**Background**
A city council is fitting out meeting rooms, classrooms and a council chamber. One projector or flat display often has to serve several directions in the same room. The council will buy by tender a motorized rotary pan head that hangs from the ceiling and turns the load to stored positions.

**Goals**
- Turn a load of 30 kg through 350 degrees, end to end within 35 s. Its centre of mass may hang 50 mm off the axis.
- Store four positions and return to each within 0.5 degree. Hold position without power.
- Take orders from keys on the unit, four dry contacts and RS-232.
- If a 65-inch display (1.45 m wide) is blocked, push with no more than 25 N at its edge. Stored positions must survive this.
- Let fitters hang the load without holding it up while they drive screws. Removal must need a tool.
- Lead the load's HDMI, network and mains cables out of sight from ceiling to load, the first two with plugs fitted.
- Allow repair of drive and electronics with the unit still on the ceiling, and no loose cover overhead.

**Constraints**
- Carry four times the payload. No broken drive part may drop the load.
- At most 420 x 380 mm in plan and 12 kg; load face at most 280 mm below the ceiling.
- Ceiling: three M8 rods or anchors, evenly spaced on a 360 mm circle, with at least 15 degrees for squaring up.
- Load mounts: a plate up to 4 mm thick, four M5 screws on a 40 mm circle, round a 23 mm spigot up to 15 mm long.
- Supply: the council's 24 V, 45 W adapter with a 5.5 x 2.1 mm barrel plug.
- Dry heated rooms; ten moves a day, 250 days a year, for ten years.
- 300 units a year, at a middle price. The maker is a small sheet-metal and machining workshop. Moulds and casting tools would not pay back, and one person assembles each unit at a bench.

# The design

**What the load asks for**

Thirty kilograms weighs about 300 N, so the load path must carry 4 × 300 = 1,200 N. At 50 mm off the axis that also tilts the unit with 60 N m.

Turning is light work. A 65-inch display has an inertia of about 30 × 1.45² / 12 = 5.3 kg m². Bringing it to 12 degrees/s (0.21 rad/s) in half a second takes 2.2 N m. With friction and twisting cables I allow 5 N m running. The upper limit comes from people: 25 N at 0.725 m is 18 N m, so the drive must give way below that.

**Keeping the middle free for cables**

A gearmotor on the axis would be the simplest drive, but it would block the cables' way. An outside cable loop would be visible and could snag over 350 degrees. So the output is a hollow spindle with a clear bore of 31 mm, and the motor stands 89.7 mm to one side. Cables enter through a grommet in the top plate and leave by a 26 x 20 mm window at the back of the coupling.

From that window to the load's sockets the cables would show, so a self-closing woven sleeve is to be packed with each unit; it isn't in the model yet. Three cables 7 mm thick need 7 × 2.15 = 15 mm, and the sleeve's bore is 16 mm. With a 1 mm wall it is 18 mm thick, so its end tucks into the window. A cable tie holds it to the cables, and it turns with the load. On a 65-inch display no socket lies further than 0.73 + 0.82 = 1.55 m from the middle of the top edge. A length of 2 m leaves 0.45 m for the mount, and the fitter cuts off what is left over. The mains inlet often lies apart from the other sockets, so a second 2 m length is to be packed. It covers the mains cable from where it leaves the others, at most 1.55 m if they part at the top edge, and is tied on in the same way.

The hexagonal cover follows this layout. Five walls stand 132 mm from the axis. The sixth stands at 153 mm, because the chassis floor, from which the motor hangs, reaches out to 136 mm.

**Carrying the load independently of the drive**

One ball bearing would let an off-centre load rock. A slewing ring would cure that at a price this product cannot bear. Two sealed 6010 bearings, 55 mm between centres, turn the rated 15 N m of tilt into 15 / 0.055 = 270 N on each.

The load hangs from the spindle's locknut. It passes through the pulley hub and bearings to a lip in the aluminium housing, whose flange stands on the chassis floor. The belt is not in this path.

At four times the load, 50 mm off the axis:
- **Spindle**, S355, at the ball groove (34.9 mm outside, 31 mm bore): 60,000 / 1,575 mm³ + 1,200 / 202 mm² = 44 MPa.
- **Chassis foot**, 3 mm S355: 930 N × 14.5 mm / 168 mm³ = 80 MPa.
- **Top plate**, 5 mm S235: 622 N at the worst ceiling bolt × 140 mm / 1,017 mm³ = 86 MPa.

**A drive that holds, and slips when it must**

A worm gearmotor holds without power, so no brake is needed. The bought unit gives 8 rpm and 3 N m. An HTD 5M belt from 18 to 72 teeth makes that 2 rpm, or 12 degrees/s, and 12 N m before losses. The driver's current limit keeps it to about 10 N m, twice the running need. A gear pair would need its play set and grease above an audience. The belt needs only tension, which slots in the motor plate give.

A worm cannot be driven backwards, so a pushed display would load its teeth. The small pulley therefore turns between two friction linings, squeezed by three disc springs: 476 N × 2 × 0.33 × 9.4 mm = 3 N m. That is 12 N m at the load, or 12 / 0.725 = 17 N at the display's edge.

**Knowing where the load really points**

A sensor on the motor would lose its place whenever the clutch slips. An absolute magnetic ring sits on the large pulley instead, with a step of 360 / 16,384 = 0.02 degree.

The cam disc under that pulley opens a limit switch at each end of the travel and meets a hardened dowel 1.6 degrees further on. Two acetal pads on leaf springs rub on the disc with about 2 × 14 N × 0.23 × 54 mm = 0.35 N m, so the worm's play does not let the picture wander.

**Hanging 30 kg from a ladder**

A bolted flange would have two people holding the load while a third drives screws. Instead, the mount is screwed to an aluminium coupling on the floor, and both are pushed up onto the spindle's nose. Six 6 mm balls enter a groove 1.5 mm deep, and a C45 steel collar keeps them there. With 1,200 N on the axis, each ball bears 200 N. At 50 mm off it, the worst could bear 200 + 60,000 / (3 × 20.5 mm) = 1,180 N, if the nose's fit took no tilt.

The collar lifts 5 mm against a 10 N spring. An M8 cone-point screw enters a seat in the nose. It takes the torque without play, 12 N m / 19 mm = 630 N, and nothing comes off until a key backs it out.

**Made without moulds**

At 300 a year, sheet parts are cut by laser. Their bends have an inner radius equal to the sheet's thickness, except in the leaf springs. Most round parts are turned, and some are then milled. The motor pulley is sawn from stock toothed bar. The keypad film is the exception: it is embossed over a simple plate.

The cover is 1.5 mm 5052 aluminium with open seams, tied by spot-welded cleats. A ring round its hole enters the bearing housing and centres it on the turning tube. Motor, belt, bearings, clutch springs, switches, encoder and connectors are bought.

**Wiring, assembly and access**

The board stands upright on a bracket fixed to the chassis, with its sockets just behind the cover's wall. Motor, switch and encoder leads stay on the chassis. Only the keypad's lead runs to the cover. Both limit switches are wired in series with the motor.

The bearing unit is built first, then screwed to the chassis. Stop, switches, motor, clutch and belt follow, then readhead, top plate and board. The unit is run open before the cover goes on.

For service, the load comes off with its coupling. The outside plugs, dust plug and fuse cap are removed. Eight screws then free the cover, which drops 225 mm and hangs on a lanyard.

**Check against the brief**

- Payload 30 kg, 50 mm off axis: met in the sections above, with at most 86 / 4 = 22 MPa; not yet shown for the balls.
- Four times the payload: the stresses above are low, at most 86 MPa against 235 in S235 and 80 against 355 in S355; the ball contacts are open; to be tested by proof load.
- No drop from a broken drive part: met; belt, clutch and motor carry no weight. The large pulley's hub does, in compression; if it broke, the spindle's key or locknut would land on the upper bearing's inner ring.
- Travel 350 degrees within 35 s: met, 350 / 12 = 29 s.
- Four stored positions, each reached within 0.5 degree: to be tested; the sensor's step is 0.02 degree.
- Holding without power: met by the worm; the clutch holds 12 N m against the 5 N m allowed for turning.
- Edge push: met for a steady push, 17 N against 25 N, if the clutch nut is set to torque; the first knock is to be worked out from 5.3 kg m² at 0.21 rad/s, then tested. Positions survive a slip.
- Keys, contacts and RS-232: provided; to be tested. There is no separate stop button; any key stops a move.
- Hanging and tool-only removal: met; the balls hold the load before the lock screw is driven, and backing that out takes a 4 mm key.
- Cables: hidden down to the coupling's window; open from there to the load's sockets until the two sleeves are added to the product. The openings are large enough for HDMI and network plugs; to be tried with real cables. A mains cord passes only without a moulded plug, so it needs a rewirable one. All of them twist with the load; their life over 25,000 moves is to be tested.
- Plan size: met, 373 x 338 mm over the dust plug's pull tab. Load face: met, 250 mm down; the mount screws' heads reach 7 mm lower.
- Mass: met by estimate, about 10 kg; to be weighed.
- Ceiling fixing: met, with slots of 21 degrees. Load mount: met for screws and depth, with 12 - 4 = 8 mm of thread and a 15 mm socket; its 23 mm bore still needs a tolerance that clears the spigot.
- Supply: met; the motor is limited to 0.74 A × 24 V = 18 W, and the whole unit draws about 20 W.
- Service on the ceiling: met for motor, clutch, belt and board, once the load is off and its cables are drawn out of the spindle. The bearing unit comes out only after the chassis is unscrewed from the top plate.
- Duty: 25,000 moves × 29 s is about 200 hours, modest for a brushed motor; to be tested.
- Dry rooms: met; the cover is not sealed, so damp rooms are excluded.
- Tooling: met; no part needs a mould or casting tool. Volume: bench hours per unit must be worked out before release. Price: not costed.

The coupling's strength at the balls stays open. The ball groove and cage are not hardened, so they may bed in under the proof load. The pressure under the worst ball must be calculated before release; if it is too high, the spindle must be made of a steel that hardens better than S355, with its groove hardened, and the cage of steel.

design.py (build123d, millimetres) builds the pieces and their assembly, and ends with product, the parts list, where each made piece names the folder of its shop programs. Its other words: bodies: what moves as one, the first standing still; joins: how the copies of a body hold; joints: a tree, each at 0 in the pose drawn; flexible: thin and springy; stops: copies that meet at the end of a range; couples: gears, screws, belts and cables; followers: pushed along until they touch; springs: their two ends; cables: drawn only; order: each copy with the way it comes from, and how far; show: about six seconds of the product at work; stands: false if it is held, hung or bolted down; mounted: what a wall, door or bench holds; carries: the load of its use; yearly: how many are made in a year; spec: the ratings, loads, sizes and flows of such a product; aside: pushed off its place meanwhile; drives: what moves each axis; tools: tool points with their payload. Part 1 of 3:

FILE: design.py
"""Ceiling rotator for projectors and displays: one pan axis of 350 degrees, 30 kg, four presets."""

import math

from build123d import *


# ---- Envelope and travel
HEIGHT = 250
FACE_Z = 7  # the load face; the heads of the mount screws reach down to z = 0
TOP_Z = FACE_Z + HEIGHT
TRAVEL = 350
PAN = 102
OUTPUT_AZIMUTH = -33  # of the spanner slot and the key
THIN, THICK = 1.5, 3  # sheet; each is bent with an inner radius of its own thickness
CLEARANCE = {2: 2.4, 3: 3.4, 4: 4.5, 5: 5.5, 6: 6.6}
PITCH = {2: 0.4, 3: 0.5, 4: 0.7, 5: 0.8, 6: 1, 8: 1.25}
CLINCH_HOLE = {3: 4.2, 4: 5.4, 5: 6.4}
LEAD_IN = 0.5

# ---- Top plate; the slots take M8 anchors or rods
PLATE_T = 5
PLATE_Z = TOP_Z - PLATE_T
PLATE_SIDE, PLATE_TIP, PLATE_CORNER = 130, 200, 25  # from the axis to the sides and to the ears' tips; radius
SLOT_R, SLOT_W, SLOT_SWEEP = 180, 9, 21
CABLE_HOLE = 40
LIP_SEAT_D, LIP_SEAT_L = 45, 2  # a counterbore takes the grommet's upper lip, flush with the ceiling face

# ---- Cover
COVER_H = 173
COVER_Z = TOP_Z - COVER_H
WALL, MOTOR_WALL = 132, 153
MOTOR_AZIMUTH = 210
WALLS = {270: WALL, 330: WALL, 30: WALL, 90: WALL, 150: WALL, MOTOR_AZIMUTH: MOTOR_WALL}  # azimuth: axis to outer face
EARS = {330: 100, 90: 100, MOTOR_AZIMUTH: 75}  # azimuth: distance between the two flange screws
FLANGE_W, FLANGE_SCREW_OUT = 13, 7
FLANGE_HOLE = 5  # wide, since the bearing housing centres the cover
SEAM_GAP, CORNER_RELIEF = 0.3, 1.2
LUG_Z, LUG_W, LUG_OUT = (16, 150), 4.5, 1.2  # two lugs key the socket wall to its neighbour
CLEAT_LEG, CLEAT_W, CLEAT_H = 14, 16, 125.5  # a welded angle ties each corner but the one with the lugs
COVER_HOLE = 56.5
CENTRING_D, CENTRING_T = 73.7, 5  # a ring round the hole enters the bearing housing and keeps the tube 0.25 clear at worst
ANCHOR_X, ANCHOR_H, ANCHOR_W, ANCHOR_LEG, ANCHOR_HOLE_AT = 34, 140, 16, 18, 11  # for the lanyard, inside the socket wall
EYE_D, EYE_T, EYE_L, FERRULE_D = 9, 1, 16, 3.5  # the lanyard's ends
ARROW_AZIMUTH, ARROW_R, ARROW_LINE = 120, 74, 1.5
ARROW_TAIL, ARROW_NECK, ARROW_TIP, ARROW_BARB = -13, 2, 13, 15

# ---- Socket column; heights are above the cover's underside
COLUMN_X0, COLUMN_X1 = 60.5, 72.3
SERIAL_H, FUSE_H, JACK_H, HEADER_H = 143.5, 109.5, 94.5, 66
WINDOWS = {SERIAL_H: 17, JACK_H: 9.6, HEADER_H: 30}  # middle: height
FUSE_HOLE = 13
WALL_SCREW_X, WALL_SCREW_H = 66.5, (9, 160)
PULL_TAB = (6, 8, 2)  # on the dust plug: out from the wall, wide, thick

# ---- Keypad: snap domes lie loose in the pockets of a spacer, between a thin board and one closed film with embossed keys
KEYPAD_X, KEYPAD_H = -2, 111
KEYPAD_W, KEYPAD_L, KEYPAD_CORNER = 60, 30, 3
KEYPAD_BOARD_T, KEY_SPACER_T, FILM_T = 0.8, 0.25, 0.25
KEY_D, KEY_TOP_D, KEY_RISE = 10.2, 9, 0.35
DOME_D, DOME_T, DOME_RIM = 10, 0.1, 0.3
DOME_POCKET, VENT_W = 10.3, 1.5  # the air under a key escapes into the other pockets of its row
KEY_OUTER, KEY_INNER, KEY_ROW = 22, 8.7, 7.4
KEYS = [(-KEY_OUTER, KEY_ROW), (-KEY_INNER, KEY_ROW), (-KEY_OUTER, -KEY_ROW), (-KEY_INNER, -KEY_ROW),
        (KEY_INNER, KEY_ROW), (KEY_INNER, -KEY_ROW), (KEY_OUTER, KEY_ROW)]  # presets 1 to 4, left, right, store
KEYPAD_WINDOW = (36, 12)  # in the wall, for the plug and the resistors

# ---- Quick-release coupling; heights are above the load face.
# Six balls in its cage stand in a groove of the spindle's nose, and the collar's land keeps them there. Fingers in the
# recesses lift the collar against its spring, and the balls give way. The lock screw enters a seat in the nose: it takes
# the torque without play, and nothing comes off until it is backed out. Balls and screw each bear four times the load.
COUPLING_D, COUPLING_L = 55, 70.5
FOOT_D, FOOT_L, NECK_D, NECK_TOP_D, NECK_H = 48, 5, 47, 49, 14.5
SOCKET_D, SOCKET_L, MOUTH_D, MOUTH_L = 23, 15, 26, 2.5
MOUNT_PCD, MOUNT_GAP = 40, 4.25
MOUNT_SCREW_L, MOUNT_TAP = 12, 13.5  # the screws clamp any plate up to 4 thick
RECESS_W, RECESS_FLOOR, RECESS_FILLET, RECESS_H = 22, 24, 3, (35, 42.5)
LOCK_SCREW_H, LOCK_SCREW_AT = 36, 225
LOCK_SCREW_L, LOCK_POINT_D, LOCK_SEAT_D, LOCK_HOLE = 10, 2, 7.6, 4  # ISO 4027 cone point, 2.8 deep in its seat
SPIGOT_SCREW_H, SPIGOT_SCREW_AT = 10.5, 310
SPRING_D, SPRING_WIRE, SPRING_COILS = 6.8, 0.6, 6
SPRING_SEAT_D, SPRING_SEAT_L = 6.6, 5  # deeper than the spring's solid length of 4.2
NOSE_BORE, NOSE_BORE_L = 38, 48.5
# The load's cables come down the spindle and leave by a window at the back, above the mount. It passes HDMI and
# RJ45 plugs, and a mains cord for a rewirable plug; the cables turn with the load and twist in the bore.
WAY_AT, WAY_W, WAY_TOP, WAY_CORNER = 90, 26, 42, 5
WAY_SILL = COUPLING_L - NOSE_BORE_L
CAGE_D, CAGE_H = 46.9, 44.5
BALLS, BALL_D, BALL_H = 6, 6, 48.5
BALL_HOLE, BALL_HOLE_L, BALL_LIP = 6.15, 4, 5.6  # the lip keeps a ball from falling inward
CLIP_GROOVE_D, CLIP_GROOVE_W, CLIP_GROOVE_TOP = 44.5, 1.85, 69  # floor and width of a DIN 471 groove for a 47 shaft
CAGE_END_D = 45.5  # stepped down above the groove, so that the opened ring passes inside the collar
COLLAR_RING_D, COLLAR_RING_T, COLLAR_RING_GAP = 54, 1.7, 3
COLLAR_D, COLLAR_L, COLLAR_BORE = 60, 28, 55.3
COLLAR_LIFT, LAND_D, RAMP_L, CHAMBER_D = 5, 47, 2.5, 52  # the balls are held for 1.5 of the lift, and free from 4.2
COLLAR_SPRING_D, COLLAR_SPRING_WIRE, COLLAR_SPRING_COILS = 51, 1.6, 2
COLLAR_SPRING_FITTED, COLLAR_SPRING_FREE = 18, 54
COLLAR_H = COUPLING_L - COLLAR_L
COLLAR_RING_H = CLIP_GROOVE_TOP - COLLAR_RING_T
LAND_TOP = COLLAR_RING_H - COLLAR_SPRING_FITTED
BALL_R = (LAND_D - BALL_D) / 2

# ---- Bearing unit: two ISO 15 bearings 6010
BEARING_BORE, BEARING_D, BEARING_W, BEARING_SPAN = 50, 80, 16, 55
INNER_RING_D, OUTER_RING_BORE = 60, 71
SPACER_L = BEARING_SPAN - BEARING_W
INNER_SPACER, OUTER_SPACER = (50.2, 56), (74, 79.8)  # bore, outside
HOUSING_Z, HOUSING_D, LIP_D, LIP_L, LIP_LEAD_IN = 86.5, 92, 74, 9.5, 1.5
HOUSING_L = LIP_L + BEARING_SPAN + BEARING_W
HOUSING_FLANGE_D, HOUSING_FLANGE_T, HOUSING_HOLE_R = 118, 10, 53
LOWER_BEARING_Z = HOUSING_Z + LIP_L
CAP_Z = HOUSING_Z + HOUSING_L
CAP_D, CAP_LOBE = 90, 14
FLOOR_Z = CAP_Z - HOUSING_FLANGE_T  # top of the chassis floor

# ---- Friction pads: each stands on a leaf spring, so that it brakes the cam disc without play
LEAF_AT, LEAF_R, LEAF_ROOT = (45, 225), 51, -8  # each lies along the tangent, and its first bend stands off the middle
LEAF_T, LEAF_W, LEAF_FOOT, LEAF_TIP, LEAF_BEND_R = 0.6, 10, 18, 12, 2.5
LEAF_ANGLE, LEAF_FREE = 10, 5  # as it sits, and bent so much further
LEAF_SCREW_X = (-5.5, -13.5)
PAD_D, PAD_T, PAD_STEM_D, PAD_STEM_L, PAD_HOLE, PAD_FROM_TIP = 8, 3, 4.08, 2.5, 4, 5

# ---- Belt stage: ISO 13050 HTD 5M
BELT_PITCH, BELT_L, BELT_W, BELT_BACK, PITCH_LINE = 5, 425, 15, 1.7, 0.57
SPINDLE_TEETH, MOTOR_TEETH = 72, 18
TOOTH_GAP_D, TOOTH_DEPTH, TOOTH_TIP, FACE_W = 3.2, 2.16, 0.4, 17
SPINDLE_PITCH_D, MOTOR_PITCH_D = (teeth * BELT_PITCH / math.pi for teeth in (SPINDLE_TEETH, MOTOR_TEETH))
FREE_BELT = BELT_L - math.pi * (SPINDLE_PITCH_D + MOTOR_PITCH_D) / 2
CENTRES = round((FREE_BELT + math.sqrt(FREE_BELT**2 - 2 * (SPINDLE_PITCH_D - MOTOR_PITCH_D) ** 2)) / 4, 1)
HUB_D, HUB_L = 59, 7
DISC_Z = CAP_Z + HUB_L
TEETH_Z = DISC_Z + THICK
RING_D, RING_BORE, RING_T, RING_SEAT_L = 100, 80, 2, 1.5  # the encoder's magnetic ring
PULLEY_L = HUB_L + THICK + FACE_W + RING_SEAT_L
KEY_W, KEY_L, KEY_Z, KEY_SEAT, KEYWAY_TO = 6, 18, 181, 21.5, 27.8  # DIN 6885 A key
LEAF_RISE = HUB_L - PAD_T - LEAF_T
LEAF_RUN = LEAF_RISE / math.tan(math.radians(LEAF_ANGLE))
PAD_X = LEAF_RUN + LEAF_TIP - PAD_FROM_TIP

# ---- Slip clutch: the motor pulley turns free on a hub, squeezed between two linings by three disc springs in series.
# Their 476 N x 2 faces x 0.33 x 9.4 mm slip at 3 N m, the gearmotor's rating: 12 N m at the load, 210 N in the belt.
SMALL_HUB_D, SMALL_HUB_L, RIM_D, RIM_T, GRUB_H = 22, 10.5, 34, 2, 6
HUB_BORE_L, JOURNAL_D, JOURNAL_FLATS, STEM_D, STEM_L, STEM_THREAD_L = 29, 13.95, 12, 8, 15, 13
SMALL_BORE, SMALL_FACE_W, FLANGE_PLAY = 14, 16, 0.25
LINING_D, LINING_BORE, LINING_T = 23, 14.2, 1
CONE_D, CONE_BORE, CONE_T, CONE_FREE, CONE_FITTED, CONES = 18, 8.2, 0.7, 1.25, 0.95, 3
SMALL_TEETH_H = SMALL_HUB_L + RIM_T + LINING_T  # heights on the hub
PULLEY_FLANGE_H = SMALL_TEETH_H + SMALL_FACE_W + LINING_T
CONES_H = PULLEY_FLANGE_H + THICK
FLATS_H, STEM_H = PULLEY_FLANGE_H - 0.5, CONES_H - 0.5
CLUTCH_HUB_L = STEM_H + STEM_L
CLUTCH_Z = TEETH_Z + (FACE_W - SMALL_FACE_W) / 2 - SMALL_TEETH_H

# ---- Spindle; only the tube and its spanner slot stand outside
TUBE_D, TUBE_BORE = 55, 31
TOP_BORE, TOP_BORE_L = 38, 120  # drilled out to save mass
SPANNER_W, SPANNER_DEPTH, SPANNER_L = 10, 2, 12
NOSE_D, NOSE_L = 37.9, 44
NOSE_GAP, RACE_D = 0.5, 34.9  # the coupling hangs clear of the shoulder; floor of the balls' groove
SEAT_D, WAIST_D, PULLEY_SEAT_D = 50.01, 49.5, 49.98  # k5, free, g6
THREAD_D, THREAD_PITCH, THREAD_L, RELIEF_D, RELIEF_L = 50, 1.5, 14.5, 47.6, 3  # for a DIN 981 nut KM10
TAB_W, TAB_TIP, TAB_GROOVE_W, TAB_SEAT = 6, 22.5, 7, 22  # inner tab of a DIN 5406 washer MB10, and its groove
NUT_D, NUT_T, TAB_WASHER_D, TAB_WASHER_T = 70, 11, 74, 1.25
SPINDLE_Z = FACE_Z + COUPLING_L + NOSE_GAP - NOSE_L
RACE_H, LOCK_SEAT_H, NOTCH_L = (FACE_Z + h - SPINDLE_Z for h in (BALL_H, LOCK_SCREW_H, WAY_TOP))
SHOULDER_H = LOWER_BEARING_Z - SPINDLE_Z
THREAD_H = CAP_Z + PULLEY_L - SPINDLE_Z
SPINDLE_L = THREAD_H + THREAD_L

# ---- Cam disc, limit switches and hard stop
DISC_D, DISC_BORE, CAM_W, CAM_R = 124, 70, 4, 69  # the cam's width and the centre of its round tip
DISC_SCREW_R, DISC_SCREWS_AT = 42, (45, 135, 225, 300)  # uneven, so that the cam is clocked
CAM_AT = MOTOR_AZIMUTH + PAN - TRAVEL / 2 - OUTPUT_AZIMUTH  # from the key; it points at the motor in mid-travel
COUNTERSINK_D = 6.9
STOP_R, STOP_D, STOP_L, STOP_HOLE = 67, 4, 20, 3.98
BLOCK_NEAR, BLOCK_FAR, BLOCK_W, BLOCK_T, BLOCK_CORNER = 62, 74, 50, 15, 3
BLOCK_SCREW = (68, 18)
SLIDER_L, SLIDER_W, SLIDER_HOLES, SWITCH_SETTING = 18, 20, 9, 2  # each switch stands on a block that slides in a radial slot
SWITCH_L, SWITCH_T, SWITCH_HOLES, SWITCH_TAP = 19.8, 6.4, 9.5, 7
SWITCH_R, SWITCH_SIDE = 84.5, 14.5  # middle of each switch's two holes
SWITCH_TOP, LEVER_PIVOT, ROLLER_AT, ROLLER_D = 7.3, (-8, 7.6), (10.2, 14), 4.8  # on the switch
LEVER_W, LEVER_SWING, PLUNGER_X = 3.2, 10, -2.4
SWITCH_TERMINALS, TERMINAL_TIP = (-8, 8), -6.4  # common and normally closed

# ---- Chassis: x runs toward the motor
CHASSIS_BACK, LEG_FRONT, TONGUE, TONGUE_W = -98, 118, 136, 100
LEG_IN, FOOT_OUT, FOOT_HALF = 75, 100, 56
LEG_H = PLATE_Z - FLOOR_Z
FOOT_SCREW = (40, 91)
LEG_WINDOW_D, LEG_WINDOW_AT = 44, (54, 42)
GROMMET_HOLE, GROMMET_AT = 16, (-54, 48)
BRACKET_SCREW_X, BRACKET_SCREW_H, LANYARD_AT = -30, (31, 71), (24, 20)  # on the front leg
MOTOR_WINDOW = (56, 62, 8)  # length, width, corner
MOTOR_WINDOW_X = CENTRES + 6

# ---- Gearmotor and its plate
SHAFT_D, SHAFT_FLAT, SHAFT_L, SHAFT_IN = 10, 4, 34, 30
MOTOR_BOSS_R, MOTOR_BOSS_L, MOTOR_PILOT_D, GEARBOX_D, GEARBOX_T = 25, 8, 22, 60, 30
WORM_AT, CAN_D, CAN_FROM, CAN_TO = (-22, -26), 36, 30, 88
MOTOR_TERMINAL_R, MOTOR_TERMINAL_L = 12, 5
MOTOR_PLATE = (56, 104, 5)  # length, width, corner
MOTOR_PLATE_X = 8
TENSION_SLOTS = [(x, y) for x in (-8, 22) for y in (-42, 42)]
TENSION_TRAVEL = 6
SHAFT_AZIMUTH = -45

# ---- Encoder readhead and its bracket
HEAD_L, HEAD_W, HEAD_T, HEAD_R, HEAD_HOLES, AIR_GAP = 36, 14, 7, 46, 24, 0.5
HEAD_TOP_Z = TEETH_Z + FACE_W + RING_T + AIR_GAP + HEAD_T
READER_X0, READER_X1, READER_H = -18, 30, 24
READER_SCREW_X, READER_SCREW_H, READER_TRAVEL = (6, 22), 16, 2

# ---- Control board: x runs back from its front edge, y up
BOARD_T, BOARD_DEPTH, BOARD_L, BOARD_CORNER = 1.6, 62, 137, 2
BOARD_X, BOARD_SETBACK, BOARD_H = 59.2, 2, 16  # underside; from the wall's outer face; above the cover's underside
BOARD_SCREWS = [(6, 28), (6, 68), (6, 109.5), (56, 6), (56, 130)]
SOCKET_AXIS = 6.5  # of the fuse and the barrel socket, above the board
STANDOFF_L = 8
BRACKET_TAB_W, BRACKET_TAB_TO, BRACKET_SHOULDER, BRACKET_RELIEF = 12, 73, 14, 3
BRACKET_FOOT_L, BRACKET_FOOT_FROM, BRACKET_SETTING = 25, 66, 3  # the foot is screwed to the chassis leg, in slots
BRACKET_FOLD = 270 - MOTOR_AZIMUTH
# Each socket on the front edge: its mouth on the board, and its pins (x, y, hole) from there. The mouths stand just behind
# the wall, which slides past them. Their plugs enter the windows: a 12 long barrel, and a terminal plug of the 11 high kind.
MOUTH_X = -0.3
SERIAL_AT, FUSE_AT, JACK_AT, HEADER_AT = ((MOUTH_X, h - BOARD_H) for h in (SERIAL_H, FUSE_H, JACK_H, HEADER_H))
HEADER_PITCH, HEADER_POLES = 5.08, 5
SERIAL_PINS = [(14 + 2.54 * (k % 2), 1.27 * (3.5 - k), 0.76) for k in range(8)] + [(7.65, y, 3.2) for y in (-5.715, 5.715)]
FUSE_PINS = [(31.25, 0, 1.3), (21.25, 0, 1.3)]
JACK_PINS = [(13.7, 0, 1.6), (7.7, 0, 1.6), (10.7, -4.7, 1.6)]
HEADER_PINS = [(10, HEADER_PITCH * (2 - k), 1.4) for k in range(HEADER_POLES)]
FRONT_SOCKETS = [(SERIAL_AT, SERIAL_PINS), (FUSE_AT, FUSE_PINS), (JACK_AT, JACK_PINS), (HEADER_AT, HEADER_PINS)]
# JST XH headers along the back edge; no two have the same number of poles.
XH_PITCH, XH_X, XH_HOLE, XH_PLUG_TOP = 2.5, 55, 1, 9.8
XH = {"keypad": (3, 22), "motor": (2, 50), "limits": (4, 70), "encoder": (6, 110)}  # poles, y
GH_PLUG_TOP = 7.3  # JST GH on the keypad's back
PLUG_GRIP = 0.04  # the plugs lock by friction
CLIP_W, CLIP_WAY = 14, 4.5  # adhesive cable clip: base, and height of its way's middle

ON_BASE = (Align.CENTER, Align.CENTER, Align.MIN)
FROM_CORNER = (Align.MIN, Align.MIN)
FROM_FRONT = (Align.MIN, Align.CENTER, Align.MIN)


# ---- Turned outlines, as (diameter, height)
def ring_outline(bore, outside, length, edge=LEAD_IN):
    return [(bore + 2 * edge, 0), (outside - 2 * edge, 0), (outside, edge), (outside, length - edge),
            (outside - 2 * edge, length), (bore + 2 * edge, length), (bore, length - edge), (bore, edge)]


def tip_diameter(teeth):
    return teeth * BELT_PITCH / math.pi - 2 * PITCH_LINE


SPINDLE_NOSE = [(NOSE_D - 2, 0), (NOSE_D, 1), (NOSE_D, NOSE_L), (TUBE_D - 0.6, NOSE_L), (TUBE_D, NOSE_L + 0.3)]
SPINDLE_SEATS = [(TUBE_D, SHOULDER_H), (SEAT_D, SHOULDER_H), (SEAT_D, SHOULDER_H + BEARING_W + 1),
                 (WAIST_D, SHOULDER_H + BEARING_W + 2), (WAIST_D, SHOULDER_H + BEARING_SPAN - 2),
                 (SEAT_D, SHOULDER_H + BEARING_SPAN - 1), (SEAT_D, CAP_Z - SPINDLE_Z), (PULLEY_SEAT_D, CAP_Z - SPINDLE_Z + 1),
                 (PULLEY_SEAT_D, THREAD_H - RELIEF_L)]
SPINDLE_RELIEF = [(RELIEF_D, THREAD_H - RELIEF_L), (RELIEF_D, THREAD_H)]
SPINDLE_THREAD = [(THREAD_D, THREAD_H), (THREAD_D, SPINDLE_L - 1.2), (RELIEF_D, SPINDLE_L)]
HOUSING_BODY = [(HOUSING_D - 2, 0), (HOUSING_D, 1), (HOUSING_D, HOUSING_L - HOUSING_FLANGE_T),
                (HOUSING_FLANGE_D - 1, HOUSING_L - HOUSING_FLANGE_T), (HOUSING_FLANGE_D, HOUSING_L - HOUSING_FLANGE_T + LEAD_IN)]
HOUSING_RIM = [(HOUSING_FLANGE_D, HOUSING_L - LEAD_IN), (HOUSING_FLANGE_D - 1, HOUSING_L)]
HOUSING_BORE = [(BEARING_D + 1.6, HOUSING_L), (BEARING_D, HOUSING_L - 0.8), (BEARING_D, LIP_L), (LIP_D, LIP_L), (LIP_D, LIP_LEAD_IN),
                (LIP_D + 2 * LIP_LEAD_IN, 0)]
PULLEY_HUB = [(HUB_D - 1, 0), (HUB_D, LEAD_IN), (HUB_D, HUB_L), (DISC_BORE - 1.4, HUB_L), (DISC_BORE - 0.4, HUB_L + LEAD_IN),
              (DISC_BORE - 0.4, HUB_L + THICK)]
PULLEY_RING_SEAT = [(RING_BORE - 0.1, PULLEY_L - RING_SEAT_L), (RING_BORE - 0.1, PULLEY_L - 0.3), (RING_BORE - 0.7, PULLEY_L)]
PULLEY_BORE = [(BEARING_BORE + 1, PULLEY_L), (BEARING_BORE, PULLEY_L - LEAD_IN), (BEARING_BORE, LEAD_IN), (BEARING_BORE + 1, 0)]
SMALL_HUB = [(SMALL_HUB_D - 1, 0), (SMALL_HUB_D, LEAD_IN), (SMALL_HUB_D, SMALL_HUB_L), (RIM_D, SMALL_HUB_L)]
HUB_JOURNAL = [(RIM_D, SMALL_HUB_L + RIM_T), (JOURNAL_D, SMALL_HUB_L + RIM_T), (JOURNAL_D, STEM_H - LEAD_IN), (JOURNAL_D - 1, STEM_H),
               (STEM_D, STEM_H), (STEM_D, CLUTCH_HUB_L - 1), (STEM_D - 2, CLUTCH_HUB_L)]
HUB_BORE = [(SHAFT_D, HUB_BORE_L), (SHAFT_D, LEAD_IN), (SHAFT_D + 1, 0)]
PAD_OUTLINE = [(PAD_STEM_D - 0.6, -PAD_STEM_L), (PAD_STEM_D, 0.3 - PAD_STEM_L), (PAD_STEM_D, 0), (PAD_D, 0), (PAD_D, PAD_T - LEAD_IN), (PAD_D - 1, PAD_T)]
COUPLING_STEP_H = NECK_H + (COUPLING_D - NECK_TOP_D) / 2
COUPLING_FOOT = [(FOOT_D - 1, 0), (FOOT_D, LEAD_IN), (FOOT_D, FOOT_L), (NECK_D, FOOT_L + 1), (NECK_TOP_D, NECK_H), (COUPLING_D, COUPLING_STEP_H)]
CLIP_GROOVE_H = CLIP_GROOVE_TOP - CLIP_GROOVE_W
COUPLING_SHOULDER = [(COUPLING_D, CAGE_H - 0.3), (COUPLING_D - 0.6, CAGE_H), (CAGE_D, CAGE_H)]
COUPLING_GROOVE = [(CAGE_D, CLIP_GROOVE_H), (CLIP_GROOVE_D, CLIP_GROOVE_H), (CLIP_GROOVE_D, CLIP_GROOVE_TOP), (CAGE_END_D, CLIP_GROOVE_TOP)]
COUPLING_TOP = [(CAGE_END_D, COUPLING_L - LEAD_IN), (CAGE_END_D - 1, COUPLING_L)]
COUPLING_BORE = [(NOSE_BORE + 2, COUPLING_L), (NOSE_BORE, COUPLING_L - 1), (NOSE_BORE, WAY_SILL)]
COUPLING_SOCKET = [(SOCKET_D, SOCKET_L), (SOCKET_D, MOUTH_L), (MOUTH_D, MOUTH_L), (MOUTH_D, LEAD_IN), (MOUTH_D + 1, 0)]
COLLAR_OUTSIDE = [(COLLAR_D - 1, 0), (COLLAR_D, LEAD_IN), (COLLAR_D, COLLAR_L - LEAD_IN), (COLLAR_D - 1, COLLAR_L)]
COLLAR_CHAMBER = [(d, h - COLLAR_H) for d, h in (
    (COLLAR_BORE + 1, COUPLING_L), (COLLAR_BORE, COUPLING_L - LEAD_IN), (COLLAR_BORE, COLLAR_RING_H - COLLAR_LIFT), (CHAMBER_D, COLLAR_RING_H - COLLAR_LIFT),
    (CHAMBER_D, LAND_TOP), (LAND_D, LAND_TOP))]
COLLAR_SKIRT = [(d, h - COLLAR_H) for d, h in ((LAND_D, CAGE_H + RAMP_L), (LAND_D + 2 * RAMP_L, CAGE_H), (COLLAR_BORE, CAGE_H),
                                               (COLLAR_BORE, COLLAR_H + LEAD_IN), (COLLAR_BORE + 1, COLLAR_H))]


# ---- Helpers
def polar(radius, azimuth):
    return radius * math.cos(math.radians(azimuth)), radius * math.sin(math.radians(azimuth))


def on_wall(azimuth, out, along):
    """The point that lies 'out' from the axis toward a wall, and 'along' that wall anticlockwise."""
    (x, y), (dx, dy) = polar(out, azimuth), polar(along, azimuth + 90)
    return x + dx, y + dy


def mitre(out, neighbour):
    """How far a line 'out' from the axis runs until it meets the next one, turned by 60 degrees."""
    return (neighbour - out / 2) / math.sin(math.radians(60))


def wall_ends(azimuth, inset, gap):
    """Both ends of a wall along itself, 'inset' from its outer face and 'gap' short of its neighbours."""
    return [side * (mitre(WALLS[azimuth] - inset, WALLS[(azimuth + 60 * side) % 360] - inset) - gap) for side in (-1, 1)]


def upright(azimuth, along=0):
    """The plane across a wall: x points outward, y up, and its normal runs clockwise along the wall."""
    return Plane(origin=(*on_wall(azimuth, 0, along), 0), x_dir=(*polar(1, azimuth), 0), z_dir=(*polar(1, azimuth - 90), 0))


def facing(azimuth, out, height=0):
    """The plane that looks outward at an azimuth: x runs anticlockwise, y up."""
    return Plane(origin=(*polar(out, azimuth), height), x_dir=(*polar(1, azimuth + 90), 0), z_dir=(*polar(1, azimuth), 0))


def half_section(outline):
    with BuildSketch(Plane.XZ) as section:
        Polygon(*[(d / 2, h) for d, h in outline], align=None)
    return section.sketch


def bend_section(plane, centre, t, quadrant):
    """A quarter bend of sheet t about its centre; quadrant is the angle at which it starts."""
    with BuildSketch(plane) as section:
        with Locations(Location(centre, quadrant)):
            Circle(2 * t)
            Circle(t, mode=Mode.SUBTRACT)
            Rectangle(2 * t, 2 * t, align=FROM_CORNER, mode=Mode.INTERSECT)
    return section.sketch


def tooth_section(teeth, height):
    tip = tip_diameter(teeth) / 2
    with BuildSketch(Plane.XY.offset(height)) as section:
        Circle(tip)
        with PolarLocations(tip - TOOTH_DEPTH + TOOTH_GAP_D / 2, teeth):
            Circle(TOOTH_GAP_D / 2, mode=Mode.SUBTRACT)
        fillet([v for v in section.vertices() if abs(math.hypot(v.X, v.Y) - tip) < 1e-4], TOOTH_TIP)
    return section.sketch


def folded_section(corners, t, radius):
    """A strip of sheet t in the XZ plane: its underside runs through the corners, toward +x."""
    slopes = [math.degrees(math.atan2(z1 - z0, x1 - x0)) for (x0, z0), (x1, z1) in zip(corners, corners[1:])]
    folds = list(zip(slopes[:1] + slopes, slopes + slopes[-1:]))
    top = [Vector(at) + Vector(polar(t / math.cos(math.radians(b - a) / 2), (a + b) / 2 + 90)) for at, (a, b) in zip(corners, folds)]
    with BuildSketch(Plane.XZ) as section:
        Polygon(*corners, *[(p.X, p.Y) for p in top[::-1]], align=None)
        for under, over, (a, b) in list(zip(corners, top, folds))[1:-1]:
            fillet(section.vertices().sort_by_distance(Vector(under))[0], radius + t * (b > a))
            fillet(section.vertices().sort_by_distance(over)[0], radius + t * (b < a))
    return section.sketch


FLANGE_SCREWS = [on_wall(a, WALLS[a] + FLANGE_SCREW_OUT, side * span / 2) for a, span in EARS.items() for side in (-1, 1)]
FOOT_SCREWS = [(sx * FOOT_SCREW[0], sy * FOOT_SCREW[1]) for sx in (-1, 1) for sy in (-1, 1)]
PLATE_FOOT_SCREWS = [on_wall(MOTOR_AZIMUTH, *at) for at in FOOT_SCREWS]
HOUSING_SCREWS = [polar(HOUSING_HOLE_R, 45 + 90 * k) for k in range(4)]
CAP_SCREWS = [polar(HOUSING_HOLE_R, 90 * k) for k in range(4)]
LEAF_SCREWS = [on_wall(a, LEAF_R, LEAF_ROOT + x) for a in LEAF_AT for x in LEAF_SCREW_X]
DISC_SCREWS = [polar(DISC_SCREW_R, a) for a in DISC_SCREWS_AT]
PULLEY_SCREWS = [polar(DISC_SCREW_R, CAM_AT + a) for a in DISC_SCREWS_AT]
MOTOR_SCREWS = [polar(MOTOR_BOSS_R, 120 * k) for k in range(3)]
BLOCK_SCREWS = [(-BLOCK_SCREW[0], side * BLOCK_SCREW[1]) for side in (-1, 1)]
SLIDERS = [(-SWITCH_R, side * SWITCH_SIDE) for side in (-1, 1)]
SWITCH_SCREWS = [(0, end * SWITCH_HOLES / 2) for end in (-1, 1)]
SLIDER_SCREWS = [(end * SLIDER_HOLES / 2, 0) for end in (-1, 1)]
HEAD_SCREWS = [(side * HEAD_HOLES / 2, HEAD_R) for side in (-1, 1)]
MOUNT_SCREWS = [polar(MOUNT_PCD / 2, 90 * k) for k in range(4)]
BALLS_AT = [360 / BALLS * k for k in range(BALLS)]
LEG_NUTS = [*[(BRACKET_SCREW_X, h) for h in BRACKET_SCREW_H], LANYARD_AT]
DISC_TAP = 9


def xh_pins(poles):
    return [XH_PITCH * (k - (poles - 1) / 2) for k in range(poles)]


# ---- Made pieces: the skin
def make_top_plate():
    with BuildPart() as plate:
        with BuildSketch() as outline:
            Polygon(*[on_wall(a, PLATE_TIP, side * mitre(PLATE_TIP, PLATE_SIDE)) for a in sorted(EARS) for side in (-1, 1)], align=None)
            fillet(outline.vertices(), PLATE_CORNER)
            for azimuth in EARS:
                with BuildLine(mode=Mode.PRIVATE) as middle:
                    CenterArc((0, 0), SLOT_R, azimuth - SLOT_SWEEP / 2, SLOT_SWEEP)
                SlotArc(middle.edge(), SLOT_W, mode=Mode.SUBTRACT)
        extrude(amount=PLATE_T)
        with Locations((0, 0, PLATE_T)):
            CounterBoreHole(CABLE_HOLE / 2, LIP_SEAT_D / 2, LIP_SEAT_L)
        with Locations(*FLANGE_SCREWS):
            Hole(4 / 2)  # M4
        with Locations(*PLATE_FOOT_SCREWS):
            Hole(5 / 2)  # M5
    return plate.part


def make_cover():
    bend = 2 * THIN
    flange_top = COVER_H - PLATE_T
    with BuildPart() as cover:
        # Bottom, with the hole for the tube and the direction arrow
        with BuildSketch():
            Polygon(*[on_wall(a, WALLS[a] - bend, end) for a in sorted(WALLS) for end in wall_ends(a, bend, CORNER_RELIEF)], align=None)
            Circle(COVER_HOLE / 2, mode=Mode.SUBTRACT)
            with Locations(Location(polar(ARROW_R, ARROW_AZIMUTH), ARROW_AZIMUTH - 90)):
                with Locations((ARROW_TAIL, 0)):
                    Rectangle(ARROW_NECK - ARROW_TAIL, ARROW_LINE, align=(Align.MIN, Align.CENTER), mode=Mode.SUBTRACT)
                with Locations(*[Location((ARROW_TIP, 0), turn) for turn in (150, 210)]):
                    SlotCenterPoint((ARROW_BARB / 2, 0), (0, 0), ARROW_LINE, mode=Mode.SUBTRACT)
        extrude(amount=THIN)
        for azimuth, out in WALLS.items():
            # Each wall is folded up from the bottom
            start, end = wall_ends(azimuth, bend, CORNER_RELIEF)
            extrude(bend_section(upright(azimuth, end), (out - bend, bend), THIN, 270), amount=end - start)
            start, end = wall_ends(azimuth, THIN, SEAM_GAP)
            top = flange_top - bend if azimuth in EARS else COVER_H
            with BuildSketch(facing(azimuth, out - THIN)):
                with Locations((start, bend)):
                    Rectangle(end - start, top - bend, align=FROM_CORNER)
                if azimuth == 270:
                    with Locations(*[(end, z) for z in LUG_Z]):
                        Rectangle(2 * LUG_OUT, LUG_W)
                if azimuth == 330:
                    with Locations(*[(start, z) for z in LUG_Z]):
                        Rectangle(2 * THIN, LUG_W + 1, mode=Mode.SUBTRACT)
            extrude(amount=THIN)
            # Under each ear its top is folded outward
            if azimuth in EARS:
                root, rim = out + THIN, out + FLANGE_W
                half = mitre(root, PLATE_SIDE)
                extrude(bend_section(upright(azimuth, half), (root, top), THIN, 90), amount=2 * half)
                with BuildSketch(Plane.XY.offset(flange_top - THIN)):
                    Polygon(*[on_wall(azimuth, r, side * mitre(r, PLATE_SIDE)) for r, side in ((root, -1), (rim, -1), (rim, 1), (root, 1))], align=None)
                    with Locations(*FLANGE_SCREWS):
                        Circle(FLANGE_HOLE / 2, mode=Mode.SUBTRACT)
                extrude(amount=THIN)
        # Openings in the socket wall
        with BuildSketch(facing(270, WALL)):
            for height, size in WINDOWS.items():
                with Locations((COLUMN_X0, height)):
                    Rectangle(COLUMN_X1 - COLUMN_X0, size, align=(Align.MIN, Align.CENTER))
            with Locations((BOARD_X + BOARD_T + SOCKET_AXIS, FUSE_H)):
                Circle(FUSE_HOLE / 2)
            with Locations(*[(WALL_SCREW_X, height) for height in WALL_SCREW_H]):
                Circle(CLEARANCE[4] / 2)
            with Locations((KEYPAD_X, KEYPAD_H)):
                RectangleRounded(*KEYPAD_WINDOW, 2)
        extrude(amount=-THIN, mode=Mode.SUBTRACT)
    return cover.part


def make_corner_cleat():
    """The walls' inner faces meet at the origin; one leg lies on z = 0."""
    (x, y), (dx, dy) = polar(CLEAT_LEG, 120), polar(THIN, 30)
    with BuildPart() as cleat:
        with BuildSketch(Plane.XZ) as section:
            Polygon((0, 0), (CLEAT_LEG, 0), (CLEAT_LEG, THIN), (mitre(THIN, THIN), THIN), (x + dx, y + dy), (x, y), align=None)
            outer, inner = section.vertices().sort_by_distance((0, 0, 0))[:2]
            fillet(outer, 2 * THIN)
            fillet(section.vertices().sort_by_distance(inner)[0], THIN)
        extrude(amount=CLEAT_W / 2, both=True)
    return cleat.part


def make_centring_ring():
    with BuildPart() as ring:
        Cylinder(CENTRING_D / 2, CENTRING_T, align=ON_BASE)
        Hole(COVER_HOLE / 2)
    return ring.part


def make_lanyard_anchor():
    """An angle: the wall lies at x = 0, and the shelf runs toward -x."""
    with BuildPart() as anchor:
        extrude(folded_section([(-ANCHOR_LEG, 0), (0, 0), (0, ANCHOR_LEG)], THIN, THIN), amount=ANCHOR_W / 2, both=True)
        with Locations((-ANCHOR_HOLE_AT, 0)):
            Hole(CLINCH_HOLE[4] / 2)
    return anchor.part


def make_keypad_board():
    with BuildPart() as board:
        with BuildSketch():
            RectangleRounded(KEYPAD_W, KEYPAD_L, KEYPAD_CORNER)
        extrude(amount=KEYPAD_BOARD_T)
    return board.part


def make_keypad_spacer():
    with BuildPart() as spacer:
        with BuildSketch():
            RectangleRounded(KEYPAD_W, KEYPAD_L, KEYPAD_CORNER)
            with Locations(*KEYS):
                Circle(DOME_POCKET / 2, mode=Mode.SUBTRACT)
            for row in (-KEY_ROW, KEY_ROW):
                with Locations((-KEY_OUTER, row)):
                    Rectangle(KEY_OUTER + max(x for x, y in KEYS if y == row), VENT_W, align=(Align.MIN, Align.CENTER), mode=Mode.SUBTRACT)
        extrude(amount=KEY_SPACER_T)
    return spacer.part


def make_keypad_film():
    with BuildPart() as film:
        with BuildSketch():
            RectangleRounded(KEYPAD_W, KEYPAD_L, KEYPAD_CORNER)
        extrude(amount=FILM_T)
        for height, mode in ((FILM_T, Mode.ADD), (0, Mode.SUBTRACT)):
            with Locations(*[(x, y, height) for x, y in KEYS]):
                Cone(KEY_D / 2, KEY_TOP_D / 2, KEY_RISE, align=ON_BASE, mode=mode)
    return film.part


def make_coupling():
    with BuildPart() as coupling:
        revolve(half_section(COUPLING_FOOT + COUPLING_SHOULDER + COUPLING_GROOVE + COUPLING_TOP + COUPLING_BORE
                             + [(0, WAY_SILL), (0, SOCKET_L)] + COUPLING_SOCKET), Axis.Z)
        # Four finger recesses
        with BuildPart(mode=Mode.PRIVATE) as recess:
            with BuildSketch(facing(0, RECESS_FLOOR, sum(RECESS_H) / 2)):
                SlotCenterToCenter(RECESS_H[1] - RECESS_H[0], RECESS_W, rotation=90)
            extrude(amount=2 * RECESS_FILLET)
            fillet(recess.faces().sort_by(Axis.X)[0].edges(), RECESS_FILLET)
        with PolarLocations(0, 4):
            add(recess.part, mode=Mode.SUBTRACT)
        # The cables' window
        with BuildSketch(facing(WAY_AT, 0, (WAY_SILL + WAY_TOP) / 2)):
            RectangleRounded(WAY_W, WAY_TOP - WAY_SILL, WAY_CORNER)
        extrude(amount=COUPLING_D, mode=Mode.SUBTRACT)
        # The balls' holes end in the drill's point
        with Locations(*[facing(a, CAGE_D / 2, BALL_H) for a in BALLS_AT]):
            CounterBoreHole(BALL_LIP / 2, BALL_HOLE / 2, BALL_HOLE_L, depth=BALL_D)
        with Locations(*[facing(a, CAGE_D / 2 - BALL_HOLE_L, BALL_H) for a in BALLS_AT]):
            CounterSinkHole(BALL_LIP / 2, BALL_HOLE / 2, depth=1, counter_sink_angle=118)
        # M5 for the projector mount, and the spring's seat
        with Locations(*MOUNT_SCREWS):
            Cylinder(5 / 2, MOUNT_TAP, align=ON_BASE, mode=Mode.SUBTRACT)
            Cylinder((5 - PITCH[5]) / 2, MOUNT_TAP + 3 * PITCH[5], align=ON_BASE, mode=Mode.SUBTRACT)
        Cylinder(SPRING_SEAT_D / 2, SOCKET_L + SPRING_SEAT_L, align=ON_BASE, mode=Mode.SUBTRACT)
        # M8 for both set screws
        with Locations(facing(LOCK_SCREW_AT, 0, LOCK_SCREW_H), facing(SPIGOT_SCREW_AT, 0, SPIGOT_SCREW_H)):
            Cylinder(8 / 2, COUPLING_D, align=ON_BASE, mode=Mode.SUBTRACT)
    return coupling.part


def make_collar():
    """Its skirt rests on the coupling's shoulder; lifted, the step of its spring chamber meets the retaining ring."""
    with BuildPart() as collar:
        revolve(half_section(COLLAR_OUTSIDE + COLLAR_CHAMBER + COLLAR_SKIRT), Axis.Z)
    return collar.part


def make_collar_spring():
    with BuildPart() as spring:
        Cylinder(COLLAR_SPRING_D / 2, COLLAR_SPRING_FITTED, align=ON_BASE)
        Hole(COLLAR_SPRING_D / 2 - COLLAR_SPRING_WIRE)
    return spring.part


def make_spindle():
    step = SPINDLE_L - TOP_BORE_L
    bore = [(TOP_BORE + 2, SPINDLE_L), (TOP_BORE, SPINDLE_L - 1), (TOP_BORE, step), (TUBE_BORE, step), (TUBE_BORE, 1), (TUBE_BORE + 2, 0)]
    with BuildPart() as spindle:
        revolve(half_section(SPINDLE_NOSE + SPINDLE_SEATS + SPINDLE_RELIEF + SPINDLE_THREAD + bore), Axis.Z)
        # A hook spanner holds the tube here against the locknut
        with BuildSketch(facing(0, TUBE_D / 2 - SPANNER_DEPTH, NOSE_L)):
            SlotOverall(2 * SPANNER_L, SPANNER_W, rotation=90)
        extrude(amount=SPANNER_W, mode=Mode.SUBTRACT)
        # Key seat and groove for the tab washer
        with BuildSketch(facing(0, KEY_SEAT, KEY_Z - SPINDLE_Z)):
            SlotOverall(KEY_L, KEY_W, rotation=90)
        extrude(amount=KEY_W, mode=Mode.SUBTRACT)
        with BuildSketch(facing(0, TAB_SEAT, SPINDLE_L)):
            SlotCenterToCenter(2 * THREAD_L, TAB_GROOVE_W, rotation=90)
        extrude(amount=KEY_W, mode=Mode.SUBTRACT)
        # On the nose: the balls' groove, the cables' notch and the lock screw's seat
        with Locations((0, 0, RACE_H)):
            Torus((RACE_D + BALL_D) / 2, BALL_D / 2, mode=Mode.SUBTRACT)
        with BuildSketch(facing(WAY_AT, 0)):
            RectangleRounded(WAY_W, 2 * NOTCH_L, WAY_CORNER)
        extrude(amount=NOSE_D, mode=Mode.SUBTRACT)
        with Locations(facing(LOCK_SCREW_AT, NOSE_D / 2, LOCK_SEAT_H)):
            CounterSinkHole(LOCK_HOLE / 2, LOCK_SEAT_D / 2, depth=NOSE_D / 4, counter_sink_angle=90)
    return spindle.part


# ---- Made pieces under the cover
def make_chassis():
    """A hat of sheet; z = 0 is the top of its floor."""
    floor_half, foot_root, leg_top = LEG_IN - THICK, LEG_IN + 2 * THICK, LEG_H - 2 * THICK
    with BuildPart() as chassis:
        with BuildSketch():
            half = [(CHASSIS_BACK, floor_half), (LEG_FRONT, floor_half), (TONGUE, TONGUE_W / 2)]
            Polygon(*[(x, -y) for x, y in half], *half[::-1], align=None)
            Circle(HOUSING_D / 2 + 0.3, mode=Mode.SUBTRACT)
            with Locations((MOTOR_WINDOW_X, 0)):
                RectangleRounded(*MOTOR_WINDOW, mode=Mode.SUBTRACT)
            with Locations(*SLIDERS):
                SlotCenterToCenter(SLIDER_HOLES + SWITCH_SETTING, CLEARANCE[4], mode=Mode.SUBTRACT)
            for size, places in ((CLEARANCE[6], HOUSING_SCREWS), (CLEARANCE[5], BLOCK_SCREWS), (CLINCH_HOLE[5], [(CENTRES + x, y) for x, y in TENSION_SLOTS])):
                with Locations(*places):
                    Circle(size / 2, mode=Mode.SUBTRACT)
        extrude(amount=-THICK)
        for side in (-1, 1):
            extrude(bend_section(Plane.YZ.offset(CHASSIS_BACK), (side * floor_half, THICK), THICK, 225 + 45 * side), amount=LEG_FRONT - CHASSIS_BACK)
            with BuildSketch(Plane.XZ.offset(-side * LEG_IN)):
                Polygon((CHASSIS_BACK, THICK), (LEG_FRONT, THICK), (LEG_FRONT, 6 * THICK), (FOOT_HALF, leg_top - 4 * THICK), (FOOT_HALF, leg_top),
                        (-FOOT_HALF, leg_top), (-FOOT_HALF, leg_top - 4 * THICK), (CHASSIS_BACK, 6 * THICK), align=None)
                with Locations(LEG_WINDOW_AT):
                    Circle(LEG_WINDOW_D / 2, mode=Mode.SUBTRACT)
                if side > 0:
                    with Locations(GROMMET_AT):
                        Circle(GROMMET_HOLE / 2, mode=Mode.SUBTRACT)
                    with Locations(*LEG_NUTS):
                        Circle(CLINCH_HOLE[4] / 2, mode=Mode.SUBTRACT)
                    with Locations(*[(x, HEAD_TOP_Z + READER_SCREW_H - FLOOR_Z) for x in READER_SCREW_X]):
                        SlotCenterToCenter(READER_TRAVEL, CLEARANCE[4], rotation=90, mode=Mode.SUBTRACT)
                else:
                    with Locations((-LEG_WINDOW_AT[0] / 2, LEG_WINDOW_AT[1])):
                        Circle(LEG_WINDOW_D / 2, mode=Mode.SUBTRACT)
            extrude(amount=-side * THICK)
            extrude(bend_section(Plane.YZ.offset(-FOOT_HALF), (side * foot_root, leg_top), THICK, 45 + 45 * side), amount=2 * FOOT_HALF)
            with BuildSketch(Plane.XY.offset(LEG_H)) as foot:
                with Locations((0, side * (foot_root + FOOT_OUT) / 2)):
                    Rectangle(2 * FOOT_HALF, FOOT_OUT - foot_root)
                fillet(foot.vertices().group_by(Axis.Y)[-1 if side > 0 else 0], 5)
                with Locations(*FOOT_SCREWS):
                    Circle(CLEARANCE[5] / 2, mode=Mode.SUBTRACT)
            extrude(amount=-THICK)
    return chassis.part


def make_bearing_housing():
    with BuildPart() as housing:
        revolve(half_section(HOUSING_BODY + HOUSING_RIM + HOUSING_BORE), Axis.Z)
        with Locations((0, 0, HOUSING_L)):
            with Locations(*HOUSING_SCREWS):
                Hole(6 / 2)  # M6
            with Locations(*CAP_SCREWS):
                Hole(4 / 2)  # M4
            with Locations(*LEAF_SCREWS):
                Hole(3 / 2)  # M3
    return housing.part


def make_bearing_cap():
    with BuildPart() as cap:
        with BuildSketch() as outline:
            Circle(CAP_D / 2)
            with PolarLocations(0, 2, angular_range=180):
                SlotCenterToCenter(2 * HOUSING_HOLE_R, CAP_LOBE)
            fillet([v for v in outline.vertices() if math.hypot(v.X, v.Y) < CAP_D / 2 + 0.1], 4)
            Circle(LIP_D / 2, mode=Mode.SUBTRACT)
            with Locations(*CAP_SCREWS):
                Circle(CLEARANCE[4] / 2, mode=Mode.SUBTRACT)
        extrude(amount=THICK)
    return cap.part


def make_inner_spacer():
    with BuildPart() as spacer:
        revolve(half_section(ring_outline(*INNER_SPACER, SPACER_L)), Axis.Z)
    return spacer.part


def make_outer_spacer():
    with BuildPart() as spacer:
        revolve(half_section(ring_outline(*OUTER_SPACER, SPACER_L)), Axis.Z)
    return spacer.part


def make_spindle_pulley():
    teeth_h = HUB_L + THICK
    root = tip_diameter(SPINDLE_TEETH) - 4 * TOOTH_DEPTH
    with BuildPart() as pulley:
        extrude(tooth_section(SPINDLE_TEETH, teeth_h), amount=FACE_W)
        Hole(root / 2 - 1)
        revolve(half_section(PULLEY_HUB + [(root, teeth_h), (root, teeth_h + FACE_W)] + PULLEY_RING_SEAT + PULLEY_BORE), Axis.Z)
        Box(KEYWAY_TO, KEY_W + 0.02, PULLEY_L, align=FROM_FRONT, mode=Mode.SUBTRACT)
        with Locations(*[(x, y, teeth_h) for x, y in PULLEY_SCREWS]):
            Cylinder(3 / 2, DISC_TAP, align=ON_BASE, mode=Mode.SUBTRACT)  # M3
            Cylinder((3 - PITCH[3]) / 2, DISC_TAP + 3 * PITCH[3], align=ON_BASE, mode=Mode.SUBTRACT)
    return pulley.part


def make_cam_disc():
    """The cam points along x. The disc is also the belt's lower flange and the friction pads' track."""
    with BuildPart() as disc:
        with BuildSketch() as outline:
            Circle(DISC_D / 2)
            SlotCenterPoint((DISC_D / 2, 0), (CAM_R, 0), CAM_W)
            fillet([v for v in outline.vertices() if 0 < v.X < DISC_D / 2], 2)
            Circle(DISC_BORE / 2, mode=Mode.SUBTRACT)
        extrude(amount=THICK)
        with Locations(*[Pos(x, y) * Rot(180, 0, 0) for x, y in DISC_SCREWS]):
            CounterSinkHole(CLEARANCE[3] / 2, COUNTERSINK_D / 2, counter_sink_angle=90)
    return disc.part

def make_clutch_hub():
    with BuildPart() as hub:
        revolve(half_section(SMALL_HUB + HUB_JOURNAL + [(0, CLUTCH_HUB_L), (0, HUB_BORE_L)] + HUB_BORE), Axis.Z)
        with PolarLocations(JOURNAL_FLATS / 2, 2), Locations((0, 0, FLATS_H)):
            Box(JOURNAL_D, JOURNAL_D, STEM_H - FLATS_H, align=FROM_FRONT, mode=Mode.SUBTRACT)
        with Locations(facing(0, 0, GRUB_H), facing(90, 0, GRUB_H)):
            Cylinder(4 / 2, SMALL_HUB_D, align=ON_BASE, mode=Mode.SUBTRACT)  # M4
    return hub.part


def make_motor_pulley():
    with BuildPart() as pulley:
        extrude(tooth_section(MOTOR_TEETH, 0), amount=SMALL_FACE_W)
        Hole(SMALL_BORE / 2)
        chamfer([e for e in pulley.edges().filter_by(GeomType.CIRCLE) if e.is_closed], LEAD_IN)
    return pulley.part


def make_pulley_flange():
    """The belt's upper flange and the clutch's pressure plate; the hub's flats drive it."""
    with BuildPart() as flange:
        Cylinder(RIM_D / 2, THICK, align=ON_BASE)
        with BuildSketch():
            Circle((JOURNAL_D + FLANGE_PLAY) / 2)
            Rectangle(JOURNAL_FLATS + FLANGE_PLAY, RIM_D, mode=Mode.INTERSECT)
        extrude(amount=THICK, mode=Mode.SUBTRACT)
    return flange.part


def make_motor_plate():
    with BuildPart() as plate:
        with BuildSketch():
            with Locations((MOTOR_PLATE_X, 0)):
                RectangleRounded(*MOTOR_PLATE)
            Circle(MOTOR_PILOT_D / 2 + 0.15, mode=Mode.SUBTRACT)
            with Locations(*MOTOR_SCREWS):
                Circle(CLEARANCE[5] / 2, mode=Mode.SUBTRACT)
            with Locations(*TENSION_SLOTS):
                SlotCenterToCenter(TENSION_TRAVEL, CLEARANCE[5], mode=Mode.SUBTRACT)
        extrude(amount=THICK)
    return plate.part


def make_stop_block():
    with BuildPart() as block:
        with BuildSketch():
            with Locations((-(BLOCK_NEAR + BLOCK_FAR) / 2, 0)):
                RectangleRounded(BLOCK_FAR - BLOCK_NEAR, BLOCK_W, BLOCK_CORNER)
        extrude(amount=BLOCK_T)
        with Locations((0, 0, BLOCK_T)):
            with Locations((-STOP_R, 0)):
                CounterSinkHole(STOP_HOLE / 2, STOP_HOLE / 2 + 0.3, counter_sink_angle=90)
            with Locations(*BLOCK_SCREWS):
                Hole(5 / 2)  # M5
    return block.part


def make_switch_block():
    with BuildPart() as block:
        with BuildSketch():
            RectangleRounded(SLIDER_L, SLIDER_W, BLOCK_CORNER)
        extrude(amount=BLOCK_T)
        with Locations((0, 0, BLOCK_T)):
            with Locations(*SLIDER_SCREWS):
                Hole(4 / 2)  # M4
            with Locations(*SWITCH_SCREWS):
                Hole(2 / 2, SWITCH_TAP)  # M2
                Hole((2 - PITCH[2]) / 2, SWITCH_TAP + 3 * PITCH[2])
    return block.part


def make_friction_pad():
    """z = 0 is the underside of its head."""
    with BuildPart() as pad:
        revolve(half_section([(0, -PAD_STEM_L)] + PAD_OUTLINE + [(0, PAD_T)]), Axis.Z)
    return pad.part


def make_pad_spring():
    """A cranked leaf, as it sits under the cam disc; it presses with about 14 N."""
    underside = [(-LEAF_FOOT, 0), (0, 0), (LEAF_RUN, LEAF_RISE), (LEAF_RUN + LEAF_TIP, LEAF_RISE)]
    with BuildPart() as spring:
        extrude(folded_section(underside, LEAF_T, LEAF_BEND_R), amount=LEAF_W / 2, both=True)
        with Locations(*[(x, 0) for x in LEAF_SCREW_X]):
            Hole(CLEARANCE[3] / 2)
        with Locations((PAD_X, 0)):
            Hole(PAD_HOLE / 2)
    return spring.part


def make_reader_bracket():
    """An angle on the chassis leg; z = 0 is the top of the readhead."""
    bend, width, tip = 2 * THIN, READER_X1 - READER_X0, HEAD_R - HEAD_W / 2
    with BuildPart() as bracket:
        with BuildSketch():
            Polygon((READER_X0, tip), (-READER_X0, tip), (READER_X1, tip + HEAD_W), (READER_X1, LEG_IN - bend), (READER_X0, LEG_IN - bend), align=None)
            with Locations(*HEAD_SCREWS):
                Circle(CLEARANCE[3] / 2, mode=Mode.SUBTRACT)
        extrude(amount=THIN)
        extrude(bend_section(Plane.YZ.offset(READER_X0), (LEG_IN - bend, bend), THIN, 270), amount=width)
        with BuildSketch(Plane.XZ.offset(-LEG_IN)) as back:
            with Locations((READER_X0, bend)):
                Rectangle(width, READER_H - bend, align=FROM_CORNER)
            fillet(back.vertices().group_by(Axis.Y)[-1], 3)
            with Locations(*[(x, READER_SCREW_H) for x in READER_SCREW_X]):
                Circle(CLINCH_HOLE[4] / 2, mode=Mode.SUBTRACT)
        extrude(amount=THIN)
    return bracket.part


def make_board_bracket():
    """A web behind the board, with a foot on the chassis leg and two tabs for the wall's screws. x and y are the board's; z = 0 is the web's far face."""
    wall, bend = THIN - BOARD_SETBACK, 2 * THIN
    far = BOARD_X - STANDOFF_L
    low, high = (h - BOARD_H + side * BRACKET_TAB_W / 2 for h, side in zip(WALL_SCREW_H, (-1, 1)))
    with BuildPart() as bracket:
        with BuildSketch() as web:
            Polygon((wall + bend, low), (BRACKET_SHOULDER, low), (2 * BRACKET_SHOULDER, 0), (BOARD_DEPTH, 0), (BOARD_DEPTH, BOARD_L),
                    (2 * BRACKET_SHOULDER, BOARD_L), (BRACKET_SHOULDER, high), (wall + bend, high), align=None)
            fillet([v for v in web.vertices() if v.X > bend], 3)
            with Locations((0, BRACKET_RELIEF)):
                Rectangle(bend, BOARD_L - 2 * BRACKET_RELIEF, align=FROM_CORNER)
            with Locations(*BOARD_SCREWS):
                Circle(CLINCH_HOLE[3] / 2, mode=Mode.SUBTRACT)
        extrude(amount=THIN)
        for height in WALL_SCREW_H:
            edge = height - BOARD_H + BRACKET_TAB_W / 2
            extrude(bend_section(Plane.XZ.offset(-edge), (wall + bend, bend), THIN, 180), amount=BRACKET_TAB_W)
            with BuildSketch(Plane.YZ.offset(wall)) as tab:
                with Locations((edge - BRACKET_TAB_W, bend)):
                    Rectangle(BRACKET_TAB_W, BRACKET_TAB_TO - far - bend, align=FROM_CORNER)
                fillet(tab.vertices().group_by(Axis.Y)[-1], 2)
                with Locations((height - BOARD_H, WALL_SCREW_X - far)):
                    Circle(CLINCH_HOLE[4] / 2, mode=Mode.SUBTRACT)
            extrude(amount=THIN)
        # The foot starts at the heel, where the web meets the leg's outer face
        turn = math.radians(BRACKET_FOLD)
        heel_y = (far * math.cos(turn) - LEG_IN - THICK) / math.sin(turn)
        heel, heel_on_leg = heel_y + WALL - BOARD_SETBACK, -far * math.sin(turn) - heel_y * math.cos(turn)
        dx, dz = polar(BRACKET_FOOT_L, BRACKET_FOLD)
        with BuildPart(mode=Mode.PRIVATE) as foot:
            extrude(folded_section([(BOARD_DEPTH - 3, 0), (heel, 0), (heel + dx, dz)], THIN, THIN), amount=BOARD_L - BRACKET_FOOT_FROM, dir=(0, 1, 0))
        with Locations((0, BRACKET_FOOT_FROM)):
            add(foot.part)
        with BuildSketch(Plane(Pos(heel, 0) * Rot(0, -BRACKET_FOLD, 0))):
            with Locations(*[(heel_on_leg - BRACKET_SCREW_X, FLOOR_Z + h - COVER_Z - BOARD_H) for h in BRACKET_SCREW_H]):
                SlotCenterToCenter(BRACKET_SETTING, CLEARANCE[4])
        extrude(amount=THIN, mode=Mode.SUBTRACT)
    return bracket.part


def make_control_board():
    with BuildPart() as board:
        with BuildSketch():
            RectangleRounded(BOARD_DEPTH, BOARD_L, BOARD_CORNER, align=FROM_CORNER)
            with Locations(*BOARD_SCREWS):
                Circle(3.2 / 2, mode=Mode.SUBTRACT)
            for (x0, y0), pins in FRONT_SOCKETS:
                for x, y, hole in pins:
                    with Locations((x0 + x, y0 + y)):
                        Circle(hole / 2, mode=Mode.SUBTRACT)
            with Locations(*[(XH_X, y + pin) for poles, y in XH.values() for pin in xh_pins(poles)]):
                Circle(XH_HOLE / 2, mode=Mode.SUBTRACT)
        extrude(amount=BOARD_T)
    return board.part


# ---- Bought pieces: bearings and drive
def make_bearing_inner():
    with BuildPart() as ring:
        revolve(half_section(ring_outline(BEARING_BORE, INNER_RING_D, BEARING_W, 0.6)), Axis.Z)
    return ring.part


def make_bearing_outer():
    """The outer ring with its seals and the balls' room."""
    seal = INNER_RING_D + 0.08
    with BuildPart() as ring:
        revolve(half_section([(OUTER_RING_BORE, 0), (BEARING_D - 2, 0), (BEARING_D, 1), (BEARING_D, BEARING_W - 1), (BEARING_D - 2, BEARING_W),
                              (OUTER_RING_BORE, BEARING_W), (OUTER_RING_BORE, BEARING_W - 0.6), (seal, BEARING_W - 0.6), (seal, 0.6), (OUTER_RING_BORE, 0.6)]), Axis.Z)
    return ring.part


def make_locknut():
    with BuildPart() as nut:
        revolve(half_section([(THREAD_D, 0), (61, 0), (NUT_D, 2.6), (NUT_D, NUT_T), (THREAD_D, NUT_T)]), Axis.Z)
        with PolarLocations(NUT_D / 2 - 2.5, 4):
            Box(5, 6, NUT_T, align=FROM_FRONT, mode=Mode.SUBTRACT)
    return nut.part
